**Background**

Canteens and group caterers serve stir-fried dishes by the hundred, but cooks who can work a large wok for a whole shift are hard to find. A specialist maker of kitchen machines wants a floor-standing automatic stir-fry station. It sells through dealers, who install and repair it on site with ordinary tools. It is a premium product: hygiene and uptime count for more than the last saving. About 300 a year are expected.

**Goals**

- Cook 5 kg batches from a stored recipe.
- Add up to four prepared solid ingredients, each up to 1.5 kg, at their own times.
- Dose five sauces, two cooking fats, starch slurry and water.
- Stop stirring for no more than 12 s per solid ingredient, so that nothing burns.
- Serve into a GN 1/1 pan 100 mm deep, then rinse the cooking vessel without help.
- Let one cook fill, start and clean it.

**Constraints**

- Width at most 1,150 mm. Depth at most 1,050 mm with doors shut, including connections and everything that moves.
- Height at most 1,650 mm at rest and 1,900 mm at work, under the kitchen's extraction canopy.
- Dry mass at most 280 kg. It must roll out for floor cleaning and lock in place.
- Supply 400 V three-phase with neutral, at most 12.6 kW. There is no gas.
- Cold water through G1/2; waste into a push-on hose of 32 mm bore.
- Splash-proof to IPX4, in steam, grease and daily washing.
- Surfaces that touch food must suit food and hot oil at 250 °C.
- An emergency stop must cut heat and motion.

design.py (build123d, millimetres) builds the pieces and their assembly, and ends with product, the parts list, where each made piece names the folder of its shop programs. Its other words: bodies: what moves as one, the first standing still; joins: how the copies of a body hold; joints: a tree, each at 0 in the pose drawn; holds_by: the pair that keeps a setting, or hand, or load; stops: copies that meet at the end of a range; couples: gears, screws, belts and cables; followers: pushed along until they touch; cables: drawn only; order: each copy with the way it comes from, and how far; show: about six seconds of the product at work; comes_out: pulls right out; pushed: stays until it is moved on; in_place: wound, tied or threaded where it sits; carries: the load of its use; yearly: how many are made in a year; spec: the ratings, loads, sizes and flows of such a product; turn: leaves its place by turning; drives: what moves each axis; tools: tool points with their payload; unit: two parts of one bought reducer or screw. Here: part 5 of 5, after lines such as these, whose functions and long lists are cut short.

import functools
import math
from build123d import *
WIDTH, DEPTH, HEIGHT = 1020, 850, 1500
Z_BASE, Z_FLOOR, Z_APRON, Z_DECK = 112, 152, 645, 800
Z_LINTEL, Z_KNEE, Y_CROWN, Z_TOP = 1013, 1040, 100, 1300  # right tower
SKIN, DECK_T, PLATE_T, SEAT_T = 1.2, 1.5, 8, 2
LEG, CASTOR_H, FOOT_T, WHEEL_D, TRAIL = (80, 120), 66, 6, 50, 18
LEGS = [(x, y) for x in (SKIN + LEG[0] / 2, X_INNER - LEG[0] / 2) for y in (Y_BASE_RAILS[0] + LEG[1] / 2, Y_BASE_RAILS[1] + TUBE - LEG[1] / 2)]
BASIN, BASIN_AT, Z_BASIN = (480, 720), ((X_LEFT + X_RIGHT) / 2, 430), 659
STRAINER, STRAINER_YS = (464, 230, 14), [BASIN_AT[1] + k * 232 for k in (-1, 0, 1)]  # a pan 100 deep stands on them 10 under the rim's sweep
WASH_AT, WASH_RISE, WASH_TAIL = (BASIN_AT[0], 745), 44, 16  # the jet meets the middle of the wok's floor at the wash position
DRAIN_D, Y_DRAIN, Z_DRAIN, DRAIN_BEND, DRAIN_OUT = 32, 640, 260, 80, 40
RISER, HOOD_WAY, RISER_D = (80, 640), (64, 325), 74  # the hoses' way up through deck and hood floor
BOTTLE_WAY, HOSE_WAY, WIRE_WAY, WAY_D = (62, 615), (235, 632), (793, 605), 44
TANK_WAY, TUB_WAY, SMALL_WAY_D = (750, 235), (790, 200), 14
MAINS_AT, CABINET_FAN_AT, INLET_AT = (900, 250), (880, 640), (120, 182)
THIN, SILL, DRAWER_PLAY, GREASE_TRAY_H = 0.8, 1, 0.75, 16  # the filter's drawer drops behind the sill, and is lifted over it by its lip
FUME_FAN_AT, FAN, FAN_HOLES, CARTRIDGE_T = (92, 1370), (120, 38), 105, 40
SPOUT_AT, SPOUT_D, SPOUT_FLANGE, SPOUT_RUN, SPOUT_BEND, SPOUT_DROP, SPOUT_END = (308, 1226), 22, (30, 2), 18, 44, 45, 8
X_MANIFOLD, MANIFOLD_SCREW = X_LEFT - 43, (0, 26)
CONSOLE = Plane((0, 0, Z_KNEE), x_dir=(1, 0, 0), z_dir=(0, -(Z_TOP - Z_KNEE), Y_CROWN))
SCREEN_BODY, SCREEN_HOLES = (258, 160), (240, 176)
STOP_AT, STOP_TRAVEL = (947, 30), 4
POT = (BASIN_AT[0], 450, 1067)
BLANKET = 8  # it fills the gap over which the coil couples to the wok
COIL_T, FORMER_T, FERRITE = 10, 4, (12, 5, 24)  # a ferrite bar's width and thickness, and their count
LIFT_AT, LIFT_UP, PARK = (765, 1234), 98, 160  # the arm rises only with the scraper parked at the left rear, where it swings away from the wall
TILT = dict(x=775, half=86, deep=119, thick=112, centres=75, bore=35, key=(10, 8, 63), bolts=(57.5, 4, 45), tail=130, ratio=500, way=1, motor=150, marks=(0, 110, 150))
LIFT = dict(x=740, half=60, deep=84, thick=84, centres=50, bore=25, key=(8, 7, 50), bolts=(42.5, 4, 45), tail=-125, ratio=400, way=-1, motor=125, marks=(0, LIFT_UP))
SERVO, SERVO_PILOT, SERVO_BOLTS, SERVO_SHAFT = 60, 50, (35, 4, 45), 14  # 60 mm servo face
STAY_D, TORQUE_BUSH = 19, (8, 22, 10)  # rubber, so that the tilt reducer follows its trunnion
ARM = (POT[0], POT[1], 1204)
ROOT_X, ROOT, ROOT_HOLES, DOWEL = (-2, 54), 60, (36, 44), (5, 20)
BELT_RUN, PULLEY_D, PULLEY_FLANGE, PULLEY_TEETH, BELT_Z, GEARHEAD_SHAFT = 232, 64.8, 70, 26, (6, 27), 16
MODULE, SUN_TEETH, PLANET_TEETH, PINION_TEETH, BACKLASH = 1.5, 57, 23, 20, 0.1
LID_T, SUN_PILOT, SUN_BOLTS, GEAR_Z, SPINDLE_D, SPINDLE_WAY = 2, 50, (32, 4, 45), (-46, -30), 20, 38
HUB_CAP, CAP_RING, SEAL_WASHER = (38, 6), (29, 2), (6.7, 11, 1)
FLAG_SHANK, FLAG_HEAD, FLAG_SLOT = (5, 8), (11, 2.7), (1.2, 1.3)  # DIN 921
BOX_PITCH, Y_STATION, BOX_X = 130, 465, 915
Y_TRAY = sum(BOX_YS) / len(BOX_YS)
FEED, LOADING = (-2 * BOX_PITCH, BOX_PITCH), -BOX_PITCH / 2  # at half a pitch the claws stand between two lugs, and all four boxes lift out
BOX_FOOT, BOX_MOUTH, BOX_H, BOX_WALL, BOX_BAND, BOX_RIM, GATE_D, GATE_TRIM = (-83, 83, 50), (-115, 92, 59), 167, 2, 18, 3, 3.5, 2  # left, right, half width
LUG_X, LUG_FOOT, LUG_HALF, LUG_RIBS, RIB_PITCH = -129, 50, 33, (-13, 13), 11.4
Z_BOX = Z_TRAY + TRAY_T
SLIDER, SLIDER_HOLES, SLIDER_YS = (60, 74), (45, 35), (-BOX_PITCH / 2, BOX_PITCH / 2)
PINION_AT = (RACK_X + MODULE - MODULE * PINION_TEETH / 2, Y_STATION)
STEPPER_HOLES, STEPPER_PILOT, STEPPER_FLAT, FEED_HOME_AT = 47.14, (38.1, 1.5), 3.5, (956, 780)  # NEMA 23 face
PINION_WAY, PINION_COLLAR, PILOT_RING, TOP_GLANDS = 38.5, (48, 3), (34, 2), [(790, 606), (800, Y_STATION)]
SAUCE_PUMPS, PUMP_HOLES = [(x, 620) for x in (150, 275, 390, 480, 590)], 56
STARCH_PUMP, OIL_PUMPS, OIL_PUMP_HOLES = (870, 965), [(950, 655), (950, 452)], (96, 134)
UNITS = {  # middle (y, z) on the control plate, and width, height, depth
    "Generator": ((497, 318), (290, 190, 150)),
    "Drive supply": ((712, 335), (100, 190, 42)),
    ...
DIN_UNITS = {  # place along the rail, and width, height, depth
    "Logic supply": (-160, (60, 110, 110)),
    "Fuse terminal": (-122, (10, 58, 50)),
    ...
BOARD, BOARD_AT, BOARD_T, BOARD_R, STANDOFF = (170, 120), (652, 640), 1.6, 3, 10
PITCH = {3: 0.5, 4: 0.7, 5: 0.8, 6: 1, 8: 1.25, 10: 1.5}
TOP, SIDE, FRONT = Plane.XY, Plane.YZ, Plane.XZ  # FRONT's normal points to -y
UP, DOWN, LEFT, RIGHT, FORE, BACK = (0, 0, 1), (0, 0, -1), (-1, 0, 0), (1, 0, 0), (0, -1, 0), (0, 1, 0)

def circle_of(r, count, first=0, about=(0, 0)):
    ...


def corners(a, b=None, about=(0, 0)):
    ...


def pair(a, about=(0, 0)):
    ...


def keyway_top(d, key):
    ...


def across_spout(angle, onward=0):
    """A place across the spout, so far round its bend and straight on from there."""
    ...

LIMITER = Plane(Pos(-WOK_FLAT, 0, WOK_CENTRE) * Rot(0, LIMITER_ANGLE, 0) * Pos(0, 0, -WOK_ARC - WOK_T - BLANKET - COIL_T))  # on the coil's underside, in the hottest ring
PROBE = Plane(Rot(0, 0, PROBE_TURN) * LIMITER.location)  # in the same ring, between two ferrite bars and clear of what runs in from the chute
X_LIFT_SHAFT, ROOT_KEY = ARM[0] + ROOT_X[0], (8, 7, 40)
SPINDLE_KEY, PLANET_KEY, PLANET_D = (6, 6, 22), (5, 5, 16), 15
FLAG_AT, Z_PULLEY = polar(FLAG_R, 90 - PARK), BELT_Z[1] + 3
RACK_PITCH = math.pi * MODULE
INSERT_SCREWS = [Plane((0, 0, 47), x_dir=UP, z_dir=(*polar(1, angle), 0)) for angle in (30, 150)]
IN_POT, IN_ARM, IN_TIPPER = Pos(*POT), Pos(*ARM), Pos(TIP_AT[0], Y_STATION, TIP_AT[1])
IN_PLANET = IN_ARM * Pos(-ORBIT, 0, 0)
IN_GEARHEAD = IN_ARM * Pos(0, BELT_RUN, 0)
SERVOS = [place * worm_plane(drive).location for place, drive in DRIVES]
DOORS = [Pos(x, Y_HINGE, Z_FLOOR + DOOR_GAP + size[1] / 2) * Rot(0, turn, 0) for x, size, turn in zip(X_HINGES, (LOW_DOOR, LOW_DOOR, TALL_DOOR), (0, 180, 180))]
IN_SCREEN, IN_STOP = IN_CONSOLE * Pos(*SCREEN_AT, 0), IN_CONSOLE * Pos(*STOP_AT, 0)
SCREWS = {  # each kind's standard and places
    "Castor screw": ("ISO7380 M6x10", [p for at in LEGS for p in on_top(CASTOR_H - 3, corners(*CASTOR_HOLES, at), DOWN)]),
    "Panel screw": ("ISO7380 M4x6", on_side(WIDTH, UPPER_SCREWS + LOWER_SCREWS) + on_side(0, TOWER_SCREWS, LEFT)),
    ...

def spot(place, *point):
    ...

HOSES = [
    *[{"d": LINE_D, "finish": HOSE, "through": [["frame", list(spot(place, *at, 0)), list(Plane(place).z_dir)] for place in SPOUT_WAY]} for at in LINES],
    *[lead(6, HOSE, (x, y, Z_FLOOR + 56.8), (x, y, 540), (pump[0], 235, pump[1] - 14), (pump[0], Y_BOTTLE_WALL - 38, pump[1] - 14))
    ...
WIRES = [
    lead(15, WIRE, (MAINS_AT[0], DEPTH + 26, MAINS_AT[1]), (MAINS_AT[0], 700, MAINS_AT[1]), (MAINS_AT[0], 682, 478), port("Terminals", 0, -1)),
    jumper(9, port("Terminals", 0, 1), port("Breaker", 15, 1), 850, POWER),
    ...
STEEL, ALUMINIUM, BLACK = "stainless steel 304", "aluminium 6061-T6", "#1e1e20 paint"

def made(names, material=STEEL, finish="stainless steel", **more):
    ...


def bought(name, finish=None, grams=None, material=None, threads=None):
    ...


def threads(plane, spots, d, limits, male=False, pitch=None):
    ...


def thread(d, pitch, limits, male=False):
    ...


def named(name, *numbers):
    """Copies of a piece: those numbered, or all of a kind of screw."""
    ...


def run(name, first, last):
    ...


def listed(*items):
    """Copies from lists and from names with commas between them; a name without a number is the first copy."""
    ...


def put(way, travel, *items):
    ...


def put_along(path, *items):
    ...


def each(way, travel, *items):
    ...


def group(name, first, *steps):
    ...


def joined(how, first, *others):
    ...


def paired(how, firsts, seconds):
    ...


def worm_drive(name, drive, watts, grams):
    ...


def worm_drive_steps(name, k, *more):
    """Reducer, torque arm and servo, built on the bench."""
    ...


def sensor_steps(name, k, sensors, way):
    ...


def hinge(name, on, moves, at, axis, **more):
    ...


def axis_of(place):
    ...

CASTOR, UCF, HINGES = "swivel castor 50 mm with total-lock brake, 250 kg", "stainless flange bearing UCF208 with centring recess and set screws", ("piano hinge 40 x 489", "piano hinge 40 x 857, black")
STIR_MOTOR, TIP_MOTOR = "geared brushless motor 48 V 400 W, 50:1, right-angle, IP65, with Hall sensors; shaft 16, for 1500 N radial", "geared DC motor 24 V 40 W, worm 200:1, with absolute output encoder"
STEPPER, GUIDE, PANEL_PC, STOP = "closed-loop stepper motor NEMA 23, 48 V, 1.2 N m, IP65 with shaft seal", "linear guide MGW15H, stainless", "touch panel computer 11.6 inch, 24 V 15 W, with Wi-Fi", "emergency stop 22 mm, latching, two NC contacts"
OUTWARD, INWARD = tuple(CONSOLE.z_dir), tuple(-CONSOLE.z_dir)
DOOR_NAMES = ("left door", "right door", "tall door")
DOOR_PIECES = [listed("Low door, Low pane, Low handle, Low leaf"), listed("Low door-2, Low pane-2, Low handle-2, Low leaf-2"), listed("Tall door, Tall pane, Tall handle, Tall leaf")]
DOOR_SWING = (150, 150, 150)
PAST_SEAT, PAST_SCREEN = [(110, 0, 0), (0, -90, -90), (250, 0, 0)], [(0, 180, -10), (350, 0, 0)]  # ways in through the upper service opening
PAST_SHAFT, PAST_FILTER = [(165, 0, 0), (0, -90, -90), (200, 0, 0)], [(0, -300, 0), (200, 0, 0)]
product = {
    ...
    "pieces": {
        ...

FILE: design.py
        **made("Low door, Tall door", "steel DC01", BLACK),
        **made("Low handle, Tall handle", "aluminium 6063-T6", "aluminium"),
        **made("Shoulder, Root block, Carrier, Motor post, Sensor spacer", ALUMINIUM, "aluminium"),
        **made("Arm plate", ALUMINIUM, "black anodised aluminium"),
        **made("Wok, Drip chute", "steel DC01", "blackened steel"),
        **made("Sun gear, Planet gear", "alloy steel 42CrMo4", "steel"),
        **made("Pinion", "phosphor bronze", "bronze"),
        **made("Bearing block, Buffer", "acetal (POM)", "white plastic"),
        **made("Blade, Lead bush", "PTFE", "white plastic"),
        **made("Wok gasket, Cover gasket, Cover plug, Paddle lip, Blade bush", "silicone", "light grey rubber"),
        **made("Box", "PP", "#f2f2f0 plastic"),
        **made("Board", "FR4", "green plastic"),
        # Set screws, and all screws and threaded sensors in pot, arm, head and feeder, have a locking and sealing patch on their threads
        **{name: bought(standard, "stainless steel") for name, (standard, _) in SCREWS.items()},
        "Flag screw": bought("slotted screw with large flat head DIN 921 M{} x {}".format(*FLAG_SHANK), "zinc steel", material="steel", threads=thread(FLAG_SHANK[0], PITCH[FLAG_SHANK[0]], (0, -FLAG_SHANK[1]), True)),
        "Rivet nut": bought("blind rivet nut M4, flush head", "stainless steel", material=STEEL, threads=thread(4, PITCH[4], (4, 10))),
        "Bearing stud": bought("weld stud ISO 13918 M12 x 30", "stainless steel", material=STEEL, threads=thread(12, 1.75, (5, 30), True)), "Bearing washer": bought("ISO7089 M12"), "Bearing nut": bought("ISO4032 M12"),
        "Earth stud": bought("flanged weld stud ISO 13918 M6 x 12", "stainless steel", material=STEEL, threads=thread(6, PITCH[6], (0.8, 12), True)), "Earth nut": bought("ISO4032 M6"),
        "Main earth nut": bought("ISO4032 M6"),
        "Wok washer": bought("thick washer DIN 7349 M5", "stainless steel", material=STEEL), "Seal washer": bought("bonded seal M6, stainless and FKM", "stainless steel", material=STEEL),
        "Root dowel": bought("ISO2338 {}x{}".format(*DOWEL)), "Rest nut": bought("ISO4035 M6"), "Torque bush": bought("rubber-metal bush {} x {} x {}".format(*TORQUE_BUSH), "steel", 15),
        **{name: bought("ORING {}x{}".format(*size), material="rubber FKM") for name, size in (("Cap ring", CAP_RING), ("Pilot ring", PILOT_RING))},
        # The self-clinching parts are of the hardened kind that is made for stainless sheet.
        **{name: bought(size, "stainless steel", material="stainless steel 420") for name, size in (("Clinch nut", "CLINCH M4"), ("Standoff", f"STANDOFF M3x{STANDOFF}"), ("Main earth stud", "STUD M6x16"))},
        "Aerial nut": bought("ISO4035 M6"),
        "Castor": bought(CASTOR, "#2a2a2a paint", 360, "steel"), "Wheel": bought(CASTOR, "black plastic", 70, "PA6"),
        "Grip": bought("flush pull 84 x 84", "stainless steel", 110, STEEL),
        "Low pane": bought("toughened glass 4 mm, 254.5 x 443", "clear", material="glass"), "Tall pane": bought("toughened glass 4 mm, 209 x 811", "clear", material="glass"),
        "Low hinge": bought(HINGES[0], "stainless steel", material=STEEL), "Low leaf": bought(HINGES[0], BLACK, material=STEEL),
        "Tall hinge": bought(HINGES[1], "blackened steel", material=STEEL), "Tall leaf": bought(HINGES[1], BLACK, material=STEEL),
        "Catch": bought("magnetic catch 20 N", "black plastic", 20),
        "Fan": bought("fan 120 x 38, 24 V 7 W, tapped M4", "black plastic", 330, threads=threads(TOP, corners(FAN_HOLES), 4, (0, FAN[1]))),
        "Fume fan": bought("high-pressure fan 120 x 38, 24 V 24 W, IP68, tapped M4", "black plastic", 380, threads=threads(TOP, corners(FAN_HOLES), 4, (0, FAN[1]))),
        "Blower": bought("high-pressure fan 80 x 38, 24 V 12 W, IP68", "black plastic", 180),
        "Vent cover": bought("louvred vent cover for a 120 fan, IPX4", "grey plastic", 60, "PC-ABS"),
        "Cartridge": bought("carbon filter cartridge 120 x 40", "dark grey plastic", 250),
        "Manifold": bought("multi-tube connector, 9 ways with check valves, to 4 mm", "white plastic", 90, "PP", threads(SIDE, [MANIFOLD_SCREW], 5, (21, SPOUT_D / 2))),
        "Spray gun": bought("pre-rinse spray gun G1/2", "chrome", 420),
        "Tap": bought("bulkhead stop valve G1/2", "chrome", 180, threads=thread(21, 1.814, (0, -22), True)), "Tap nut": bought("back nut G1/2", "chrome", 15, threads=thread(21, 1.814, (0, 6))),
        "Wash nozzle": bought("bulkhead fan-jet nozzle G1/2 with gasket, 8 l/min", "stainless steel", material=STEEL, threads=thread(21, 1.814, (0, -WASH_TAIL), True)),
        "Hose saddle": bought("saddle clip 18", "stainless steel", material=STEEL),

        "Blanket": bought(f"ceramic fibre insulation bowl {BLANKET} mm", "#ece6d8 plastic", 320, "ceramic"),
        "Coil": bought(f"induction wok coil 12 kW at {BLANKET} mm gap, potted class H litz wire with 24 ferrites, terminal box and thermal cut-out", "copper", 3100,
                       threads=[t for plane in (PROBE, LIMITER) for t in threads(plane, [(0, 0)], 12, (0, COIL_T), pitch=1)]),
        **{name: bought(what, "stainless steel", 40, threads=thread(12, 1, (0, COIL_T + 4), True))
           for name, what in (("Probe", "sprung thermocouple M12 with 4-20 mA transmitter"), ("Limiter", "sprung safety thermostat M12, opens at 280 C, NC"))},
        "Trunnion seal": bought("FKM lip seal 40x52x7", "brown rubber", material="rubber FKM"), "Lift seal": bought("FKM lip seal 35x55x8", "brown rubber", material="rubber FKM"),
        "Planet seal": bought("FKM double lip seal 18x28x7", "brown rubber", material="rubber FKM"), "Head seal": bought("FKM V-ring VL 170", "black rubber", material="rubber FKM"),
        "Flange bearing": bought(UCF, "stainless steel", 1450), "Bearing insert": bought(UCF, "steel", 400, threads=[t for plane in INSERT_SCREWS for t in threads(plane, [(0, 0)], 8, (26.5, 19.5))]),
        **worm_drive("Tilt", TILT, 400, (6900, 500, 2600, 1350, 400)), **worm_drive("Lift", LIFT, 200, (3000, 400, 1000, 1050, 300)),
        "Sensor": bought("inductive sensor M8, 2 mm, 24 V, NPN", "nickel", 10, threads=thread(8, 1, (0, 27), True)),
        "Sensor nut": bought("lock nut M8 x 1", "nickel", 3, threads=thread(8, 1, (0, 4))),
        "Lift bearing": bought("stainless ball bearing 6006-2RS", "stainless steel", 75), "Lift race": bought("stainless ball bearing 6006-2RS", "stainless steel", 42),
        **{f"{name} {ring}": bought(f"stainless ball bearing {size}-2RS", "stainless steel", grams) for name, size, rings in (("Spindle", 6004, (44, 25)), ("Planet", 6002, (19, 11))) for ring, grams in zip(("bearing", "race"), rings)},
        **{name: bought("parallel key DIN 6885 A {}x{}x{}".format(*key), "steel", material="steel C45") for name, key in (("Root key", ROOT_KEY), ("Spindle key", SPINDLE_KEY), ("Planet key", PLANET_KEY))},
        "Stir motor": bought(STIR_MOTOR, BLACK, 2900, threads=threads(TOP, circle_of(*SERVO_BOLTS), 5, (0, 12))), "Stir output": bought(STIR_MOTOR, "steel", 200),
        "Motor pulley": bought(f"timing pulley 8M, {PULLEY_TEETH} teeth, bore {GEARHEAD_SHAFT}", "steel", material="steel C45", threads=threads(SIDE, [(0, sum(BELT_Z) / 2)], 4, (24, keyway_top(GEARHEAD_SHAFT, PLANET_KEY)))),
        "Spindle pulley": bought(f"timing pulley 8M, {PULLEY_TEETH} teeth, bore {SPINDLE_D}", "steel", material="steel C45", threads=threads(TOP, [FLAG_AT], 5, (Z_PULLEY, Z_PULLEY - 12))),
        "Belt": bought("carbon-cord timing belt 8M-672-21", "black rubber", material="rubber CR"),
        "Guide rail": bought(GUIDE, "stainless steel", 1330), "Slider": bought(GUIDE, "stainless steel", 215, threads=threads(TOP, corners(*SLIDER_HOLES), 4, (16, 10.5))),
        "Stepper": bought(STEPPER, BLACK, 650, threads=threads(TOP, corners(STEPPER_HOLES), 4, (0, -8))), "Stepper rotor": bought(STEPPER, "steel", 150),
        "Tip motor": bought(TIP_MOTOR, "aluminium", 620), "Tip output": bought(TIP_MOTOR, "steel", 80),
        "Box reader": bought("RFID read head 72 mm, 24 V, RS-485", "#3a3a3c plastic", 70, threads=threads(TOP, pair(28), 4, (0, 8))),
        "Bottle": bought("PET bottle 3.5 l", "clear", material="PET"), "Jug": bought("PET jug 10 l", "clear", material="PET"), "Foot valve": bought("foot valve with strainer, 6 mm", "white plastic", 25),
        "Tub": bought("gastronorm pan 176 x 176 x 180", "stainless steel", 620, STEEL), "Tub lid": bought("gastronorm lid 176 x 176 with notch", "stainless steel", 190, STEEL),
        "Starch tank": bought("clear gastronorm pan 232 x 162 x 138", "clear", material="copolyester"),
        "Pump": bought("peristaltic pump 24 V 12 W", "white plastic", 330, threads=threads(TOP, pair(PUMP_HOLES), 4, (0, 7))),
        "Air pump": bought("oil-free diaphragm air pump 24 V 6 W, with filter and check valve", "grey plastic", 200, threads=threads(TOP, pair(PUMP_HOLES), 4, (0, 7))),
        "Diffuser": bought("sintered stainless air diffuser 170 long", "stainless steel", 90),
        "Oil pump": bought("peristaltic pump 24 V 20 W with line heater", "grey plastic", 950, threads=threads(TOP, corners(*OIL_PUMP_HOLES), 4, (0, 7))),
        "Water valve": bought("twin solenoid water valve G1/2, 24 V 7 W each, with branch and check valves", "brass", 560, threads=threads(FRONT, [(0, INLET_AT[1] - Z_FLOOR)], 21, (0, 20), pitch=1.814)),
        "Water inlet": bought("tap extension G1/2 x 30", "stainless steel", material=STEEL, threads=thread(21, 1.814, (0, -15.5), True) + thread(21, 1.814, (30, 14))),
        "Generator": bought("induction generator 400 V 12 kW with fan, RS-485", "aluminium", 7500), "Drive supply": bought("power supply 48 V 600 W", "aluminium", 950),
        "Tilt driver": bought("servo driver 230 V 400 W with brake output", "dark grey plastic", 900), "Lift driver": bought("servo driver 230 V 200 W with brake output", "dark grey plastic", 850),
        "Stir driver": bought("brushless driver 48 V 15 A", BLACK, 380), "Feed driver": bought("closed-loop stepper driver 48 V 4 A", BLACK, 260),
        "DIN rail": bought("DIN rail 35 x 7.5", "zinc steel", material="steel"), "Logic supply": bought("DIN rail power supply 24 V 240 W", "aluminium", 900),
        "Safety relay": bought("two-channel safety relay 24 V 6 A", "yellow plastic", 190), "Contactor": bought("contactor 3 x 32 A, coil 24 V", "grey plastic", 520),
        "Branch breaker": bought("three miniature circuit breakers C10", "white plastic", 330), "Fuse terminal": bought("fuse terminal with fuse T 6.3 A", "grey plastic", 20),
        "Breaker": bought("residual-current and overload circuit breaker, 4 poles, C32, 30 mA", "white plastic", 460), "Terminals": bought("terminal blocks 5 x 6 mm2 with earth block", "grey plastic", 150),
        **{name: bought(f"open grommet {d - 4} x {d}", "black rubber", material="rubber EPDM") for name, d in (("Grommet", SMALL_WAY_D), ("Wall grommet", WAY_D), ("Riser grommet", RISER_D))},
        "Gland": bought("cable gland M25", "black plastic", 25, threads=thread(25, 1.5, (0, -10), True)), "Gland nut": bought("lock nut M25", "black plastic", 6, threads=thread(25, 1.5, (0, 6))),
        "Small gland": bought("GLAND M12"), "Small gland nut": bought("lock nut M12 x 1.5", "black plastic", 2, threads=thread(12, 1.5, (0, 5))),
        "Screen": bought(PANEL_PC, "black plastic", 1100, threads=threads(TOP, corners(*SCREEN_HOLES), 3, (0, 4.5))), "Display": bought(PANEL_PC, "#d9cfc4 plastic", 190),
        "Stop body": bought(STOP, "chrome", 25, threads=thread(22, 1, (0, -18), True)), "Stop button": bought(STOP, "#d0201c plastic", 12),
        "Stop contacts": bought("contact block 2 NC with ring nut M22", "black plastic", 40, threads=thread(22, 1, (-SKIN, -22))),
        "Aerial": bought("Wi-Fi stub aerial, bulkhead", "chrome", 12, threads=thread(6, 1, (0, -10), True)),
    },
    "bodies": {
        "frame": listed("Floor pan"),
        "pot": listed("Pot shell, Rim ring, Waist ring, Cheek, Cheek-2, Hub, Hub-2, Wok, Drip chute, Pot cone, Pot deck, Air stub, Air stub-2, Air divider, Blanket, Coil, Probe, Limiter, Blower, Idle trunnion, "
                      "Drive trunnion, Lead bush, Lead bush-2, Bearing insert, Bearing insert-2, Tilt wheel, Tilt key, Tilt cam, Cam screw, Wok gasket, Earth stud-3, Earth nut-3", run("Wok washer", 1, 8),
                      run("Clinch nut", 47, 50), *map(named, ("Insert screw", "Trunnion screw", "Wok screw", "Cone screw", "Coil screw", "Blower screw"))),
        "tilt rotor": listed("Tilt rotor, Tilt worm"),
        "arm": listed("Arm plate, Arm cover, Root block, Root key, Key screw, Lift shaft, Seal sleeve, Lift race, Lift race-2, Lift wheel, Lift key, Lift cam, Cam screw-2, Motor plate, Stir motor, Belt, Head lid, "
                      "Sun gear, Spindle bearing, Spindle bearing-2, Spindle ring, Sensor-6, Sensor nut-6, Sensor bridge, Cover gasket, Cover plug, Root dowel, Root dowel-2",
                      run("Cover lug", 1, 4), run("Motor post", 1, 6), *map(named, ("Root screw", "Cover screw", "Sun screw", "Gearhead screw", "Motor plate screw", "Bridge screw"))),
        "lift rotor": listed("Lift rotor, Lift worm"),
        "stir pulley": listed("Stir output, Motor pulley, Pulley screw"),
        "stirrer": listed("Spindle, Spindle pulley, Spindle race, Spindle race-2, Spindle spacer, Spindle key, Spindle key-2, End washer, End screw, Flag screw, Hub cap, Cap ring, Seal washer, Cap screw, Carrier, Planet bearing, "
                          "Planet bearing-2, Planet seal, Head seal, Bearing retainer, Scraper, Blade", run("Blade bush", 1, 3), run("Blade sleeve", 1, 3), *map(named, ("Retainer screw", "Scraper screw", "Blade screw"))),
        "paddle": listed("Paddle shaft, Planet race, Planet race-2, Planet spacer, Planet key, Planet gear, End washer-2, End screw-2, Paddle, Paddle lip", named("Paddle screw")),
        "tray": listed("Slider, Slider-2, Tray, Tray grid, Rack, Box, Box-3, Box-4", named("Tray screw"), named("Rack screw")),
        "pinion": listed("Stepper rotor, Pinion, Pinion screw"),
        "tipper": listed("Tipper shaft, Claw, Claw-2, Tipper web, Box reader, Tip output", named("Reader screw")),
        "box": listed("Box-2"),
        "stop button": listed("Stop button"),
        **dict(zip(DOOR_NAMES, DOOR_PIECES)),
        **{f"wheel {k}": named("Wheel", k) for k in (1, 2, 3, 4)},
    },
    "joins": [
        # TIG, laser and stud welds
        *joined("weld", "Floor pan", run("Side rail", 1, 3), run("Long rail", 1, 2), run("Short rail", 1, 2), run("Post", 1, 4), "Rear post, Rear post-2, Partition, Bay wall, Bottle wall"),
        *paired("weld", "Long rail, Long rail, Long rail-2, Long rail-2, Short rail, Short rail, Short rail-2, Short rail-2", named("Side rail", 1, 2, 1, 2, 2, 3, 2, 3)),
        *paired("weld", run("Leg", 1, 4), named("Side rail", 1, 1, 3, 3)), *paired("weld", run("Leg", 1, 4), "Long rail, Long rail-2, Short rail, Short rail-2"), *paired("weld", run("Leg", 1, 4), run("Foot plate", 1, 4)),
        *paired("weld", named("Side rail", 4, 4, 5, 5, 6, 6), "Post, Rear post, Post-2, Rear post-2, Post-3, Post-4"),
        *joined("weld", "Partition", "Post-2, Rear post-2, Long rail-3, Long rail-4, Console, Tank wall, Splash wall, Low hinge-2", run("Short stay", 2, 5)),
        *joined("weld", "Long rail-3", "Side rail-4, Tower rail"), *joined("weld", "Long rail-4", "Side rail-4, Tower rail"),
        *joined("weld", "Bay wall", "Jug shelf, Hose guide, Tank wall"), *joined("weld", "Jug shelf", "Post-2, Post-3"),
        *joined("weld", "Left side", "Post, Rear post, Side rail-4, Low hinge"),
        *joined("weld", "Deck", "Long rail-4, Partition, Basin, Tower post, Tower post-2, Left tower, Splash wall"), *joined("weld", "Basin", "Drain"),
        *[join for end in ("Basin front", "Basin back") for join in joined("weld", end, "Basin, Deck")],
        *joined("weld", "Idle plate", "Tower post, Tower post-2", run("Bearing stud", 1, 4)), *joined("weld", "Left tower", "Gun holder"),
        *paired("weld", run("Drive post", 1, 3), named("Side rail", 5, 5, 6)), *joined("weld", "Drive plate", "Drive post, Drive post-2, Long stay, Short stay", run("Bearing stud", 5, 8)),
        *joined("weld", "Console", "Feeder plate, Pinion collar, Upper side"), *joined("weld", "Lower side", "Lower seat, Post-3, Post-4, Tall hinge"), *joined("weld", "Upper side", "Upper seat, Drive post-3"),
        *joined("weld", "Rear wall", "Post-4, Drive post-2, Drive post-3"), *joined("weld", "Lower panel", "Grip, Grip-2"), *paired("weld", "Lower panel, Upper panel, Cheek", run("Earth stud", 1, 3)),
        *joined("weld", "Hood", "Hood wall, Hood floor"), *joined("weld", "Duct", "Hood, Hood wall, Duct end"), *joined("weld", "Spout", "Hood wall, Nozzle plate"), *joined("weld", "Hood wall", "Spout flange"),
        *[join for side in run("Drawer side", 1, 2) for join in joined("weld", side, "Grease tray, Grease filter, Filter baffle")],
        *joined("weld", "Pot shell", "Hub, Hub-2"), *joined("weld", "Pot deck", "Pot cone, Air stub, Air stub-2, Air divider"), *joined("weld", "Wok", "Drip chute"),
        *joined("weld", "Waist ring", "Cheek, Cheek-2, Pot shell"), *joined("weld", "Rim ring", "Cheek, Cheek-2, Pot shell"), *paired("weld", "Hub, Hub-2", "Cheek, Cheek-2"),
        *joined("weld", "Arm cover", run("Cover lug", 1, 4)), *joined("weld", "Tray", "Tray grid"), *joined("weld", "Tipper web", "Claw, Claw-2"), *joined("weld", "Tipper shaft", "Claw, Claw-2"),
        # clinched, pressed, bonded, clipped and loose
        *joined("press", "Left tower", run("Clinch nut", 1, 4)), *joined("press", "Hood floor", named("Clinch nut", 5, 7, 8)), *joined("press", "Hood cover", named("Clinch nut", 6, 9, 10)),
        *joined("press", "Upper seat", run("Clinch nut", 11, 16)), *joined("press", "Lower seat", run("Clinch nut", 17, 22)), *joined("press", "Rear wall", run("Clinch nut", 23, 30)),
        *joined("crimp", "Rear post", run("Rivet nut", 1, 3)), *joined("crimp", "Rear post-2", run("Rivet nut", 4, 6)),
        *joined("press", "Pot deck", run("Clinch nut", 47, 50)), *joined("press", "Control plate", run("Standoff", 1, 6), run("Clinch nut", 31, 46), "Main earth stud"),
        *paired("press", "Collar, Collar-2", "Trunnion seal, Trunnion seal-2"), *paired("press", "Idle trunnion, Drive trunnion", run("Lead bush", 1, 2)), *joined("press", "Tilt torque arm", "Torque bush"),
        *joined("press", "Shoulder", "Lift bearing, Lift bearing-2, Lift seal"), *joined("press", "Lift shaft", "Lift race-2"), *joined("glue", "Lift shaft", "Lift race"),
        *joined("press", "Root block", run("Root dowel", 1, 2)), *joined("press", "Seal sleeve", "Cover plug"), *joined("press", "Blade", run("Blade bush", 1, 3)), *joined("overmould", "Paddle lip", "Paddle"),
        *joined("press", "Sun gear", "Spindle bearing, Spindle bearing-2"), *joined("press", "Spindle", "Spindle race, Spindle race-2"),
        *joined("press", "Carrier", "Planet bearing, Planet bearing-2, Planet seal"), *joined("press", "Paddle shaft", "Planet race, Planet race-2"),
        *joined("press", "Carrier", "Head seal"),  # the V-ring is sold about 9 % under size, is stretched over the rim and holds by its own tension
        *paired("press", "Tilt rotor, Lift rotor", "Tilt worm, Lift worm"),  # each reducer grips its servo's shaft with a clamping hub
        *[join for door in DOOR_PIECES for join in joined("glue", door[:1], door[1:])], *joined("glue", "Coil", "Blanket"),  # the blanket's glue is a ceramic cement for 1000 C
        *joined("snap", "DIN rail", ", ".join(DIN_UNITS)), *paired("snap", "Hose guide, Jug shelf, Bay wall", run("Grommet", 1, 3)),
        *paired("snap", "Partition, Partition, Bottle wall", run("Wall grommet", 1, 3)), *paired("snap", "Deck, Hood floor", run("Riser grommet", 1, 2)), *joined("clamp", "Gun holder", "Spray gun"),
        *joined("rests", "Floor pan", run("Bottle", 1, 5), "Tub"), *paired("rests", run("Foot valve", 1, 8), listed(run("Bottle", 1, 5), "Jug, Tub, Starch tank")), *joined("rests", "Tray", named("Box", 1, 3, 4)),
        *paired("rests", "Jug, Tub lid, Starch tank, Diffuser, Grease tray", "Jug shelf, Tub, Bay wall, Starch tank, Duct"), *joined("rests", "Basin", run("Strainer", 1, 3)),
    ],
    "joints": [
        hinge("tilt", "frame", "pot", POT, RIGHT, range=[0, TILT["marks"][-1]], after={"stir": PARK, "lift": LIFT_UP}),
        hinge("tilt motor", "frame", "tilt rotor", SERVOS[0].position, axis_of(SERVOS[0])),
        hinge("lift", "frame", "arm", (ARM[0], *LIFT_AT), LEFT, range=[0, LIFT_UP], after={"stir": PARK}),
        hinge("lift motor", "frame", "lift rotor", SERVOS[1].position, axis_of(SERVOS[1])),
        hinge("stir", "arm", "stirrer", ARM, UP),
        hinge("stir motor", "arm", "stir pulley", IN_GEARHEAD.position, UP),
        hinge("paddle spin", "stirrer", "paddle", IN_PLANET.position, UP),
        {"name": "feed", "type": "slide", "on": "frame", "moves": "tray", "at": [BOX_X, Y_TRAY, Z_TOP + 6], "axis": list(BACK), "range": list(FEED)},
        hinge("feed motor", "frame", "pinion", (*PINION_AT, Z_TOP), UP),
        hinge("tip", "frame", "tipper", IN_TIPPER.position, FORE, range=[0, 135], after={"stir": PARK, "lift": LIFT_UP}),
        {"name": "box slide", "type": "slide", "on": "tipper", "moves": "box", "at": [BOX_X + LUG_X + 2, Y_STATION, Z_BOX + BOX_H - 4], "axis": list(BACK), "range": list(FEED), "comes_out": True},
        {"name": "stop", "type": "slide", "on": "frame", "moves": "stop button", "at": list(IN_STOP.position), "axis": list(INWARD), "range": [0, STOP_TRAVEL], "holds_by": listed("Stop button, Stop body")},
        # The doors are swung by hand, and their magnets hold them shut
        *[hinge(name, "frame", name, door.position, way, range=[0, swing], holds_by="hand") for name, door, way, swing in zip(DOOR_NAMES, DOORS, (DOWN, UP, UP), DOOR_SWING)],
        *[hinge(f"wheel {k + 1}", "frame", f"wheel {k + 1}", (x, y + TRAIL, WHEEL_D / 2), RIGHT) for k, (x, y) in enumerate(LEGS)],
    ],
    "stops": [
        *[{"joint": "feed", "at": at, "between": [f"Slider-{k + 1}", f"Buffer-{k + 1}"]} for k, at in enumerate(FEED)],
        *[{"joint": name, "at": 0, "between": [door[0], f"Catch-{k + 1}"]} for k, (name, door) in enumerate(zip(DOOR_NAMES, DOOR_PIECES))],
        {"joint": "tip", "at": 0, "between": listed("Claw-2, Rest screw")},
    ],
    "couples": [
        {"follows": "tilt motor", "drive": "tilt", "ratio": TILT["ratio"], "between": listed("Tilt worm, Tilt wheel"), "unit": True},
        {"follows": "lift motor", "drive": "lift", "ratio": LIFT["ratio"], "between": listed("Lift worm, Lift wheel"), "unit": True},
        {"follows": "stir motor", "drive": "stir", "between": listed("Motor pulley, Spindle pulley"), "belt": "Belt-1"},
        {"follows": "paddle spin", "drive": "stir", "ratio": SUN_TEETH / PLANET_TEETH, "between": listed("Planet gear, Sun gear")},
        {"follows": "feed motor", "drive": "feed", "ratio": 360 / (RACK_PITCH * PINION_TEETH), "between": listed("Pinion, Rack")},
    ],
    "followers": [{"joint": "box slide", "between": listed("Box-2, Tray grid"), "pushed": True}],
    "drives": [
        {"joint": "tilt", "by": listed("Tilt servo, Tilt rotor"), "rated": 100, "peak": 180, "speed": 36, "brake": True},
        {"joint": "lift", "by": listed("Lift servo, Lift rotor"), "rated": 50, "peak": 90, "speed": 45, "brake": True},
        {"joint": "stir", "by": listed("Stir motor, Stir output"), "rated": 30.76, "peak": 45, "speed": 360},
        {"joint": "feed", "by": listed("Stepper, Stepper rotor"), "rated": 60, "peak": 75, "speed": 100},
        {"joint": "tip", "by": listed("Tip motor, Tip output"), "rated": 10, "peak": 13, "speed": 72, "brake": True},
    ],
    "tools": [
        {"on": "Wok-1", "at": [POT[0], POT[1], POT[2] - 60], "payload_kg": 5},
        {"on": "Paddle-1", "at": list(spot(IN_PLANET, 0, 0, -200)), "payload_kg": 0.5},
        {"on": "Box-2", "at": [BOX_X, Y_STATION, Z_BOX + 50], "payload_kg": 1.5},
    ],
    "carries": [{"on": ["Wok-1"], "newtons": 50}],
    "cables": HOSES + WIRES,
    "order": [
        # the welded body
        {"put": listed("Floor pan")},
        put(BACK, 850, run("Side rail", 1, 3)), put(DOWN, 50, "Long rail, Long rail-2, Short rail, Short rail-2"), put(DOWN, 30, run("Leg", 1, 4)), put(DOWN, 20, run("Foot plate", 1, 4)),
        put(UP, 30, run("Post", 1, 4), "Rear post, Rear post-2"), put(LEFT, 60, "Partition"), put(RIGHT, 30, run("Short stay", 2, 5)),
        put(UP, 700, "Bay wall"), put(FORE, 300, "Jug shelf"), put(DOWN, 30, "Hose guide"), put(UP, 600, "Bottle wall"),
        put(BACK, 850, run("Side rail", 4, 6)), put(UP, 50, "Long rail-3, Long rail-4"), put(UP, 50, "Tower rail"), put(LEFT, 50, "Left side"),
        group("deck", "Deck", put(DOWN, 30, "Basin"), put(DOWN, 160, "Basin front, Basin back")), put(UP, 200, ["@deck"]), put_along([(0, 0, -10), (0, 260, 0)], "Drain"),
        put(UP, 30, "Tower post, Tower post-2"), put(LEFT, 60, "Idle plate"), put(LEFT, 50, run("Bearing stud", 1, 4)),
        group("left tower", "Left tower", put(FORE, 20, "Gun holder"), put(RIGHT, 10, run("Clinch nut", 1, 4))), put(UP, 400, ["@left tower"]),
        put(UP, 30, run("Drive post", 1, 3)), put(RIGHT, 60, "Drive plate"), put(RIGHT, 50, run("Bearing stud", 5, 8)), put(RIGHT, 30, "Long stay, Short stay"),
        group("console", "Console", put(DOWN, 20, "Feeder plate"), put(UP, 10, "Pinion collar")), put(UP, 320, ["@console"]), put(RIGHT, 350, "Tank wall"),
        group("lower side", "Lower side", put(LEFT, 10, "Lower seat"), put(LEFT, 10, run("Clinch nut", 17, 22))), put(RIGHT, 30, ["@lower side"]),
        group("upper side", "Upper side", put(LEFT, 10, "Upper seat"), put(LEFT, 10, run("Clinch nut", 11, 16))), put(RIGHT, 30, ["@upper side"]),
        group("rear wall", "Rear wall", put(FORE, 10, run("Clinch nut", 23, 30))), put(BACK, 30, ["@rear wall"]), put(BACK, 30, "Splash wall"), put(BACK, 20, run("Rivet nut", 1, 6)),
        *[put(FORE, 40, pieces) for pieces in ("Low hinge, Low leaf", "Low hinge-2, Low leaf-2", "Tall hinge, Tall leaf")],
        *[put(DOWN, 30, named("Castor", k), named("Wheel", k)) for k in (1, 2, 3, 4)], put(DOWN, 60, named("Castor screw")),
        # the pot
        put(RIGHT, 20, "Collar"), put(LEFT, 20, "Collar-2"), put(RIGHT, 20, "Trunnion seal"), put(LEFT, 20, "Trunnion seal-2"),
        put(LEFT, 30, run("Collar screw", 1, 3)), put(RIGHT, 30, run("Collar screw", 4, 6)), put(LEFT, 40, "Centring ring"), put(RIGHT, 40, "Centring ring-2"),
        put(LEFT, 200, "Flange bearing, Bearing insert"), put(RIGHT, 350, "Flange bearing-2, Bearing insert-2"),
        *[put(way, 50, run(name, k, k + 3)) for name in ("Bearing washer", "Bearing nut") for way, k in ((LEFT, 1), (RIGHT, 5))],
        group("coil", "Coil", put(-PROBE.z_dir, 50, "Probe"), put(-LIMITER.z_dir, 50, "Limiter")),
        group("pot deck", "Pot deck", put(DOWN, 10, run("Clinch nut", 47, 50)), put(DOWN, 20, "Air stub, Air stub-2, Air divider")),
        group("cone", "Pot cone", put(UP, 200, ["@pot deck"]), put(UP, 150, "Blower"), put(UP, 150, named("Blower screw"))),
        group("pot", "Waist ring", put(UP, 20, "Cheek, Cheek-2"), *each(RIGHT, 20, "Earth stud-3, Earth nut-3"), put(UP, 200, "Pot shell"), put(UP, 20, "Rim ring"), put(LEFT, 50, "Hub"), put(RIGHT, 50, "Hub-2"),
              put(DOWN, 50, ["@coil"]), put(DOWN, 20, named("Coil screw")), put(DOWN, 110, ["@cone"]), put(DOWN, 20, named("Cone screw"))),
        put(UP, 700, ["@pot"]),
        group("idle trunnion", "Idle trunnion", put(RIGHT, 20, "Lead bush")), put_along([(130, 0, 0), (0, 0, 450)], ["@idle trunnion"]), put(RIGHT, 40, run("Trunnion screw", 1, 4)),
        group("drive trunnion", "Drive trunnion", put(LEFT, 20, "Lead bush-2")), put_along([(-265, 0, 0), (0, 0, 450)], ["@drive trunnion"]), put(LEFT, 40, run("Trunnion screw", 5, 8)),
        *[put(axis_of(place), 15, [copy]) for copy, place in zip(named("Insert screw"), SCREWS["Insert screw"][1])],
        put(UP, 400, "Blanket"), put(UP, 400, "Wok gasket"), put(UP, 20, run("Wok washer", 1, 8)), group("wok", "Wok", put(UP, 20, "Drip chute")), put(UP, 500, ["@wok"]), put(UP, 20, named("Wok screw")),
        # the arm is built on the bench with its shoulder, goes in raised, and is then lowered
        group("lift shaft", "Lift shaft", put(LEFT, 300, "Lift bearing-2, Lift race-2")),
        group("shoulder", "Shoulder", put(LEFT, 40, "Lift bearing, Lift race"), put(LEFT, 20, "Lift seal"), put(RIGHT, 300, ["@lift shaft"]), put(LEFT, 100, "Seal sleeve"), put(LEFT, 80, "Cover plug"), put(UP, 15, "Root key")),
        group("sun", "Sun gear", put(UP, 60, "Spindle bearing, Spindle race"), put(UP, 50, "Spindle ring, Spindle spacer"), put(UP, 30, "Spindle bearing-2, Spindle race-2")),
        group("carrier", "Carrier", put(UP, 90, "Planet seal"), put(UP, 80, "Planet bearing, Planet race"), put(UP, 70, "Planet spacer"), put(UP, 70, "Planet bearing-2, Planet race-2"),
              put(UP, 60, "Bearing retainer"), put(UP, 60, named("Retainer screw")), put(UP, 20, "Head seal"),
              put(DOWN, 80, "Paddle shaft"), put(RIGHT, 10, "Planet key"), put(UP, 50, "Planet gear"), put(UP, 30, "End washer-2"), put(UP, 30, "End screw-2")),
        group("stir motor", "Stir motor, Stir output", put(DOWN, 50, "Motor plate"), put(DOWN, 50, named("Gearhead screw")), put(DOWN, 40, "Motor pulley"), put(RIGHT, 25, "Pulley screw")),
        group("scraper", "Scraper", put(BACK, 60, "Blade"), *[put(BACK, 60, run(name, 1, 3)) for name in ("Blade bush", "Blade sleeve", "Blade screw")]),
        group("paddle", "Paddle", {"put": listed("Paddle lip"), "in_place": "poured"}),
        group("hub cap", "Hub cap", put(UP, 10, "Cap ring")), group("cover", "Arm cover", put(DOWN, 20, run("Cover lug", 1, 4))), group("root", "Root block", put(DOWN, 20, run("Root dowel", 1, 2))),
        group("arm", "Arm plate", put(DOWN, 20, "Head lid"), put(DOWN, 30, ["@sun"]), put(UP, 40, named("Sun screw")), put(UP, 20, "Cover gasket"),
              put(DOWN, 100, "Spindle"), put(RIGHT, 10, "Spindle key, Spindle key-2"), put(UP, 50, "Spindle pulley"), put(UP, 20, "End washer"), put(UP, 20, "End screw, Flag screw"),
              put(DOWN, 90, ["@carrier"]), put(DOWN, 60, ["@hub cap"]), put(DOWN, 60, "Seal washer"), put(DOWN, 60, "Cap screw"),
              put(UP, 20, run("Motor post", 1, 6)), put(UP, 60, ["@stir motor"]),
              {"put": listed("Belt"), "in_place": "wound"},  # it is endless, and goes round the pulleys while the motor is loose
              put(UP, 70, "Sensor bridge"), put(UP, 70, named("Motor plate screw"), named("Bridge screw")), put(UP, 40, "Sensor-6"), put(UP, 40, "Sensor nut-6"),
              put(UP, 30, ["@root"]), put(DOWN, 40, named("Root screw")), put(RIGHT, 90, ["@shoulder"]), put(UP, 20, "Key screw"),
              put(UP, 130, ["@cover"]), put(DOWN, 30, named("Cover screw")),
              put(RIGHT, 20, ["@paddle"]), put(RIGHT, 20, named("Paddle screw")), put(RIGHT, 150, ["@scraper"]), put(DOWN, 30, named("Scraper screw"))),
        put_along([(-140, 0, 0), (0, 0, 400)], ["@arm"]) | {"turn": {"at": [ARM[0], *LIFT_AT], "axis": list(LEFT), "angle": 90}},
        # the lift and tilt drives
        put_along(PAST_SHAFT, named("Shoulder screw")), put_along([(0, 0, 10)] + PAST_SEAT, "Lift key"), put(UP, 15, "Tilt key"),
        worm_drive_steps("Lift", 1), put_along([(115, 0, 0), (0, -50, -50), (220, 0, 0)], ["@Lift drive"]), put(RIGHT, 30, "Stay screw"), *sensor_steps("Lift", 1, (4, 5), PAST_SEAT),
        worm_drive_steps("Tilt", 0, put(LEFT, 20, "Torque bush")), put(RIGHT, 300, ["@Tilt drive"]), put(RIGHT, 30, "Bush screw"), *sensor_steps("Tilt", 0, (1, 3), [(200, 0, 0)]),
        # the feeder
        put(UP, 30, "Guide rail, Slider, Slider-2"), put(UP, 20, named("Rail screw")), put(UP, 20, "Buffer, Buffer-2"), put(UP, 30, named("Buffer screw")), put(DOWN, 40, "Sensor-7"), put_along([(0, 0, -70), (0, -30, 0), (150, 0, 0)], "Sensor nut-7"),
        group("stepper", "Stepper, Stepper rotor", put(UP, 30, "Pilot ring"), put(UP, 30, "Pinion"), put(RIGHT, 15, "Pinion screw")), put_along([(0, 0, -25), (0, -170, 0), (0, 0, -60), (250, 0, 0)], ["@stepper"]), put(UP, 20, named("Stepper screw")),
        group("tipper", "Tipper web", put(FORE, 20, "Claw"), put(BACK, 20, "Claw-2"), put(BACK, 170, "Tipper shaft"), put(RIGHT, 25, "Box reader"), put(LEFT, 20, named("Reader screw")),
              put(FORE, 30, "Bearing block"), put(BACK, 90, "Bearing block-2"), put(BACK, 60, "Tip motor, Tip output")),
        group("tray", "Tray", put(UP, 20, "Tray grid"), put(DOWN, 20, "Rack"), put(UP, 40, named("Rack screw"))), put(UP, 50, ["@tray"]), put(UP, 40, named("Tray screw")),
        group("rest", "Rest screw", put(DOWN, 20, "Rest nut")), put(UP, 20, ["@rest"]), put(UP, 20, "Small gland-2"),
        put(UP, 60, run("Box", 1, 4)), put(BACK, 500, ["@tipper"]), put(UP, 30, named("Tipper screw")), put(UP, 20, "Small gland"),
        # hood, plumbing and electrics
        group("hood", "Hood", put(DOWN, 40, "Hood floor"), put(RIGHT, 180, "Duct"), put(RIGHT, 180, "Duct end"), put(RIGHT, 20, "Hood wall"), put(RIGHT, 10, "Spout flange"), put(RIGHT, 50, "Spout"),
              put(axis_of(across_spout(SPOUT_DROP)), 10, "Nozzle plate"), put(BACK, 10, "Clinch nut-5"), put(FORE, 10, named("Clinch nut", 7, 8)),
              put(LEFT, 200, "Manifold"), put_along([(0, 20, 0), (-200, 0, 0)], "Manifold screw"), put_along([(0, 0, -12), (-150, 0, 0)], "Small gland-3"), put_along([(0, 0, 12)] + PAST_FILTER, "Small gland nut"),
              put_along(PAST_FILTER, "Fume fan"), put(BACK, 20, named("Fan screw")), put_along(PAST_FILTER, "Cartridge"), put_along(PAST_FILTER, named("Cartridge screw"))),
        put(UP, 60, ["@hood"]), put(FORE, 20, "Hood screw"), put(BACK, 20, run("Hood screw", 3, 4)),
        put(UP, 8, run("Grommet", 1, 3), run("Riser grommet", 1, 2)), put(RIGHT, 8, run("Wall grommet", 1, 2)), put(FORE, 8, "Wall grommet-3"),
        put(FORE, 40, "Tap"), put(BACK, 40, "Tap nut"), put_along([(0, 30, 0), (0, 0, 120), (0, -200, 0)], "Wash nozzle"), put_along([(0, -20, 0), (0, 0, -150), (0, -200, 0)], "Tap nut-2"),
        put(UP, 20, run("Catch", 1, 2)), *each(UP, 20, "Water valve, Hose saddle"),
        *[put(UP, 20, run("Sheet screw", *numbers)) for numbers in ((1, 4), (5, 6), (7, 8))], put(DOWN, 20, "Catch-3"), put(DOWN, 20, run("Sheet screw", 9, 10)), put(BACK, 40, "Water inlet"),
        put_along([(0, -100, 0), (0, 0, -200), (0, -350, 0)], run("Pump", 1, 5)), put_along([(0, 100, 0), (42, 0, 0), (0, 500, 0)], run("Pump screw", 1, 10)),
        put(FORE, 350, "Pump-6, Air pump"), put_along([(0, 80, 0), (250, 0, 0)], run("Pump screw", 11, 14)),
        group("controls", "Control plate", put(LEFT, 20, run("Standoff", 1, 6), run("Clinch nut", 31, 46), "Main earth stud"), put(RIGHT, 20, "Main earth nut"),
              put(RIGHT, 20, ", ".join(UNITS), "DIN rail, Board"), put(RIGHT, 160, named("Unit screw"), named("Board screw")),
              put(RIGHT, 30, ", ".join(DIN_UNITS))),
        put(RIGHT, 320, ["@controls"]), put(RIGHT, 30, named("Plate screw")),
        put_along([(0, -90, 0), (-70, 0, 0), (0, -300, 0)], "Oil pump, Oil pump-2"), put_along([(0, 90, 0), (250, 0, 0)], run("Pump screw", 15, 22)),
        put_along([(0, -100, 0), (250, 0, 0)], "Fan"), put(BACK, 20, run("Vent cover", 1, 3)), put(BACK, 30, named("Fan cover screw"), named("Vent screw")), put(BACK, 20, "Gland"), put(FORE, 20, "Gland nut"),
        put(OUTWARD, 50, "Screen, Display"), put_along([CONSOLE.z_dir * -45] + PAST_SCREEN, named("Screen screw")),
        put(OUTWARD, 30, "Stop body, Stop button"), put_along([CONSOLE.z_dir * -20] + PAST_SCREEN, "Stop contacts"), put(LEFT, 20, "Aerial"), put_along([(15, 0, 0), (0, 100, -60), (350, 0, 0)], "Aerial nut"),
        # containers, panels and doors
        *[step for k in (5, 1, 2, 3, 4) for step in (group(f"bottle {k}", named("Bottle", k), put(UP, 380, named("Foot valve", k))), put_along([(0, 0, 20), (0, -400, 0)], [f"@bottle {k}"]))],
        group("jug", "Jug", put(UP, 380, "Foot valve-6")), put(FORE, 300, ["@jug"]), group("tub", "Tub", put(UP, 200, "Foot valve-7"), put(UP, 20, "Tub lid")), put(FORE, 300, ["@tub"]),

        group("tank", "Starch tank", put(UP, 160, "Foot valve-8, Diffuser")), put(FORE, 250, ["@tank"]),
        *[put_along([(0, 0, 2), (0, STRAINER_YS[0] + 1 - STRAINER_YS[k - 1], 0), (0, 0, 130), (0, -350, 0)], named("Strainer", k)) for k in (3, 2, 1)], put(UP, 80, "Spray gun"),
        group("drawer", "Drawer side", *each(BACK, 20, "Grease tray, Filter baffle, Grease filter, Drawer side-2")), put_along([(0, 0, SILL + 0.2), (160, 0, 0), (0, 0, 300)], ["@drawer"]),
        group("hood cover", "Hood cover", put(BACK, 10, "Clinch nut-6"), put(FORE, 10, named("Clinch nut", 9, 10))), put(LEFT, 50, ["@hood cover"]), put(FORE, 20, "Hood screw-2"), put(BACK, 20, run("Hood screw", 5, 6)),
        group("lower panel", "Lower panel", put(LEFT, 20, "Grip, Grip-2"), *each(LEFT, 20, "Earth stud, Earth nut")), put(RIGHT, 40, ["@lower panel"]),
        group("upper panel", "Upper panel", *each(LEFT, 20, "Earth stud-2, Earth nut-2")), put(RIGHT, 30, ["@upper panel"]), put(RIGHT, 20, run("Panel screw", 1, 12)),
        put(BACK, 60, "Rear panel"), put(BACK, 20, named("Rear screw")), put(LEFT, 20, "Tower cover"), put(LEFT, 20, run("Panel screw", 13, 16)),
        *[step for name, door in zip(DOOR_NAMES, DOOR_PIECES) for step in (group(name, door[:1], put(BACK, 20, door[1:3])), put(FORE, 40, [f"@{name}"]))],
    ],
    "show": [
        {"move": {"stir": PARK}, "seconds": 0.4}, {"move": {"lift": LIFT_UP}, "seconds": 0.6}, {"move": {"tip": 135}, "seconds": 0.7}, {"move": {"tip": 0}, "seconds": 0.5}, {"move": {"lift": 0}, "seconds": 0.5},
        {"move": {"feed": -BOX_PITCH, "stir": PARK + 360}, "seconds": 0.7, "steady": True}, {"move": {"feed": LOADING, "stir": PARK + 720}, "seconds": 0.7, "steady": True},
        {"move": {"lift": LIFT_UP}, "seconds": 0.6}, *[{"move": {"tilt": mark}, "seconds": seconds} for mark, seconds in zip(TILT["marks"][1:], (0.7, 0.3))],
        {"move": {"tilt": 0}, "seconds": 0.6}, {"move": {"lift": 0}, "seconds": 0.5},
    ],
    "spec": {"size": [WIDTH, None, HEIGHT], "grams": 215000, "volts": 400, "watts": 12600, "ip": 4, "mates": [["Water inlet-1", "G1/2"]],
             "hot": {"Wok-1": 250, "Oil pump-1": 45, "Oil pump-2": 45},
             "flows": [{"of": "water", "in": [BASIN_AT[0], Y_DRAIN, Z_BASIN - 5], "out": [BASIN_AT[0], DEPTH + DRAIN_OUT - 5, Z_DRAIN], "bore": 25}]},
}
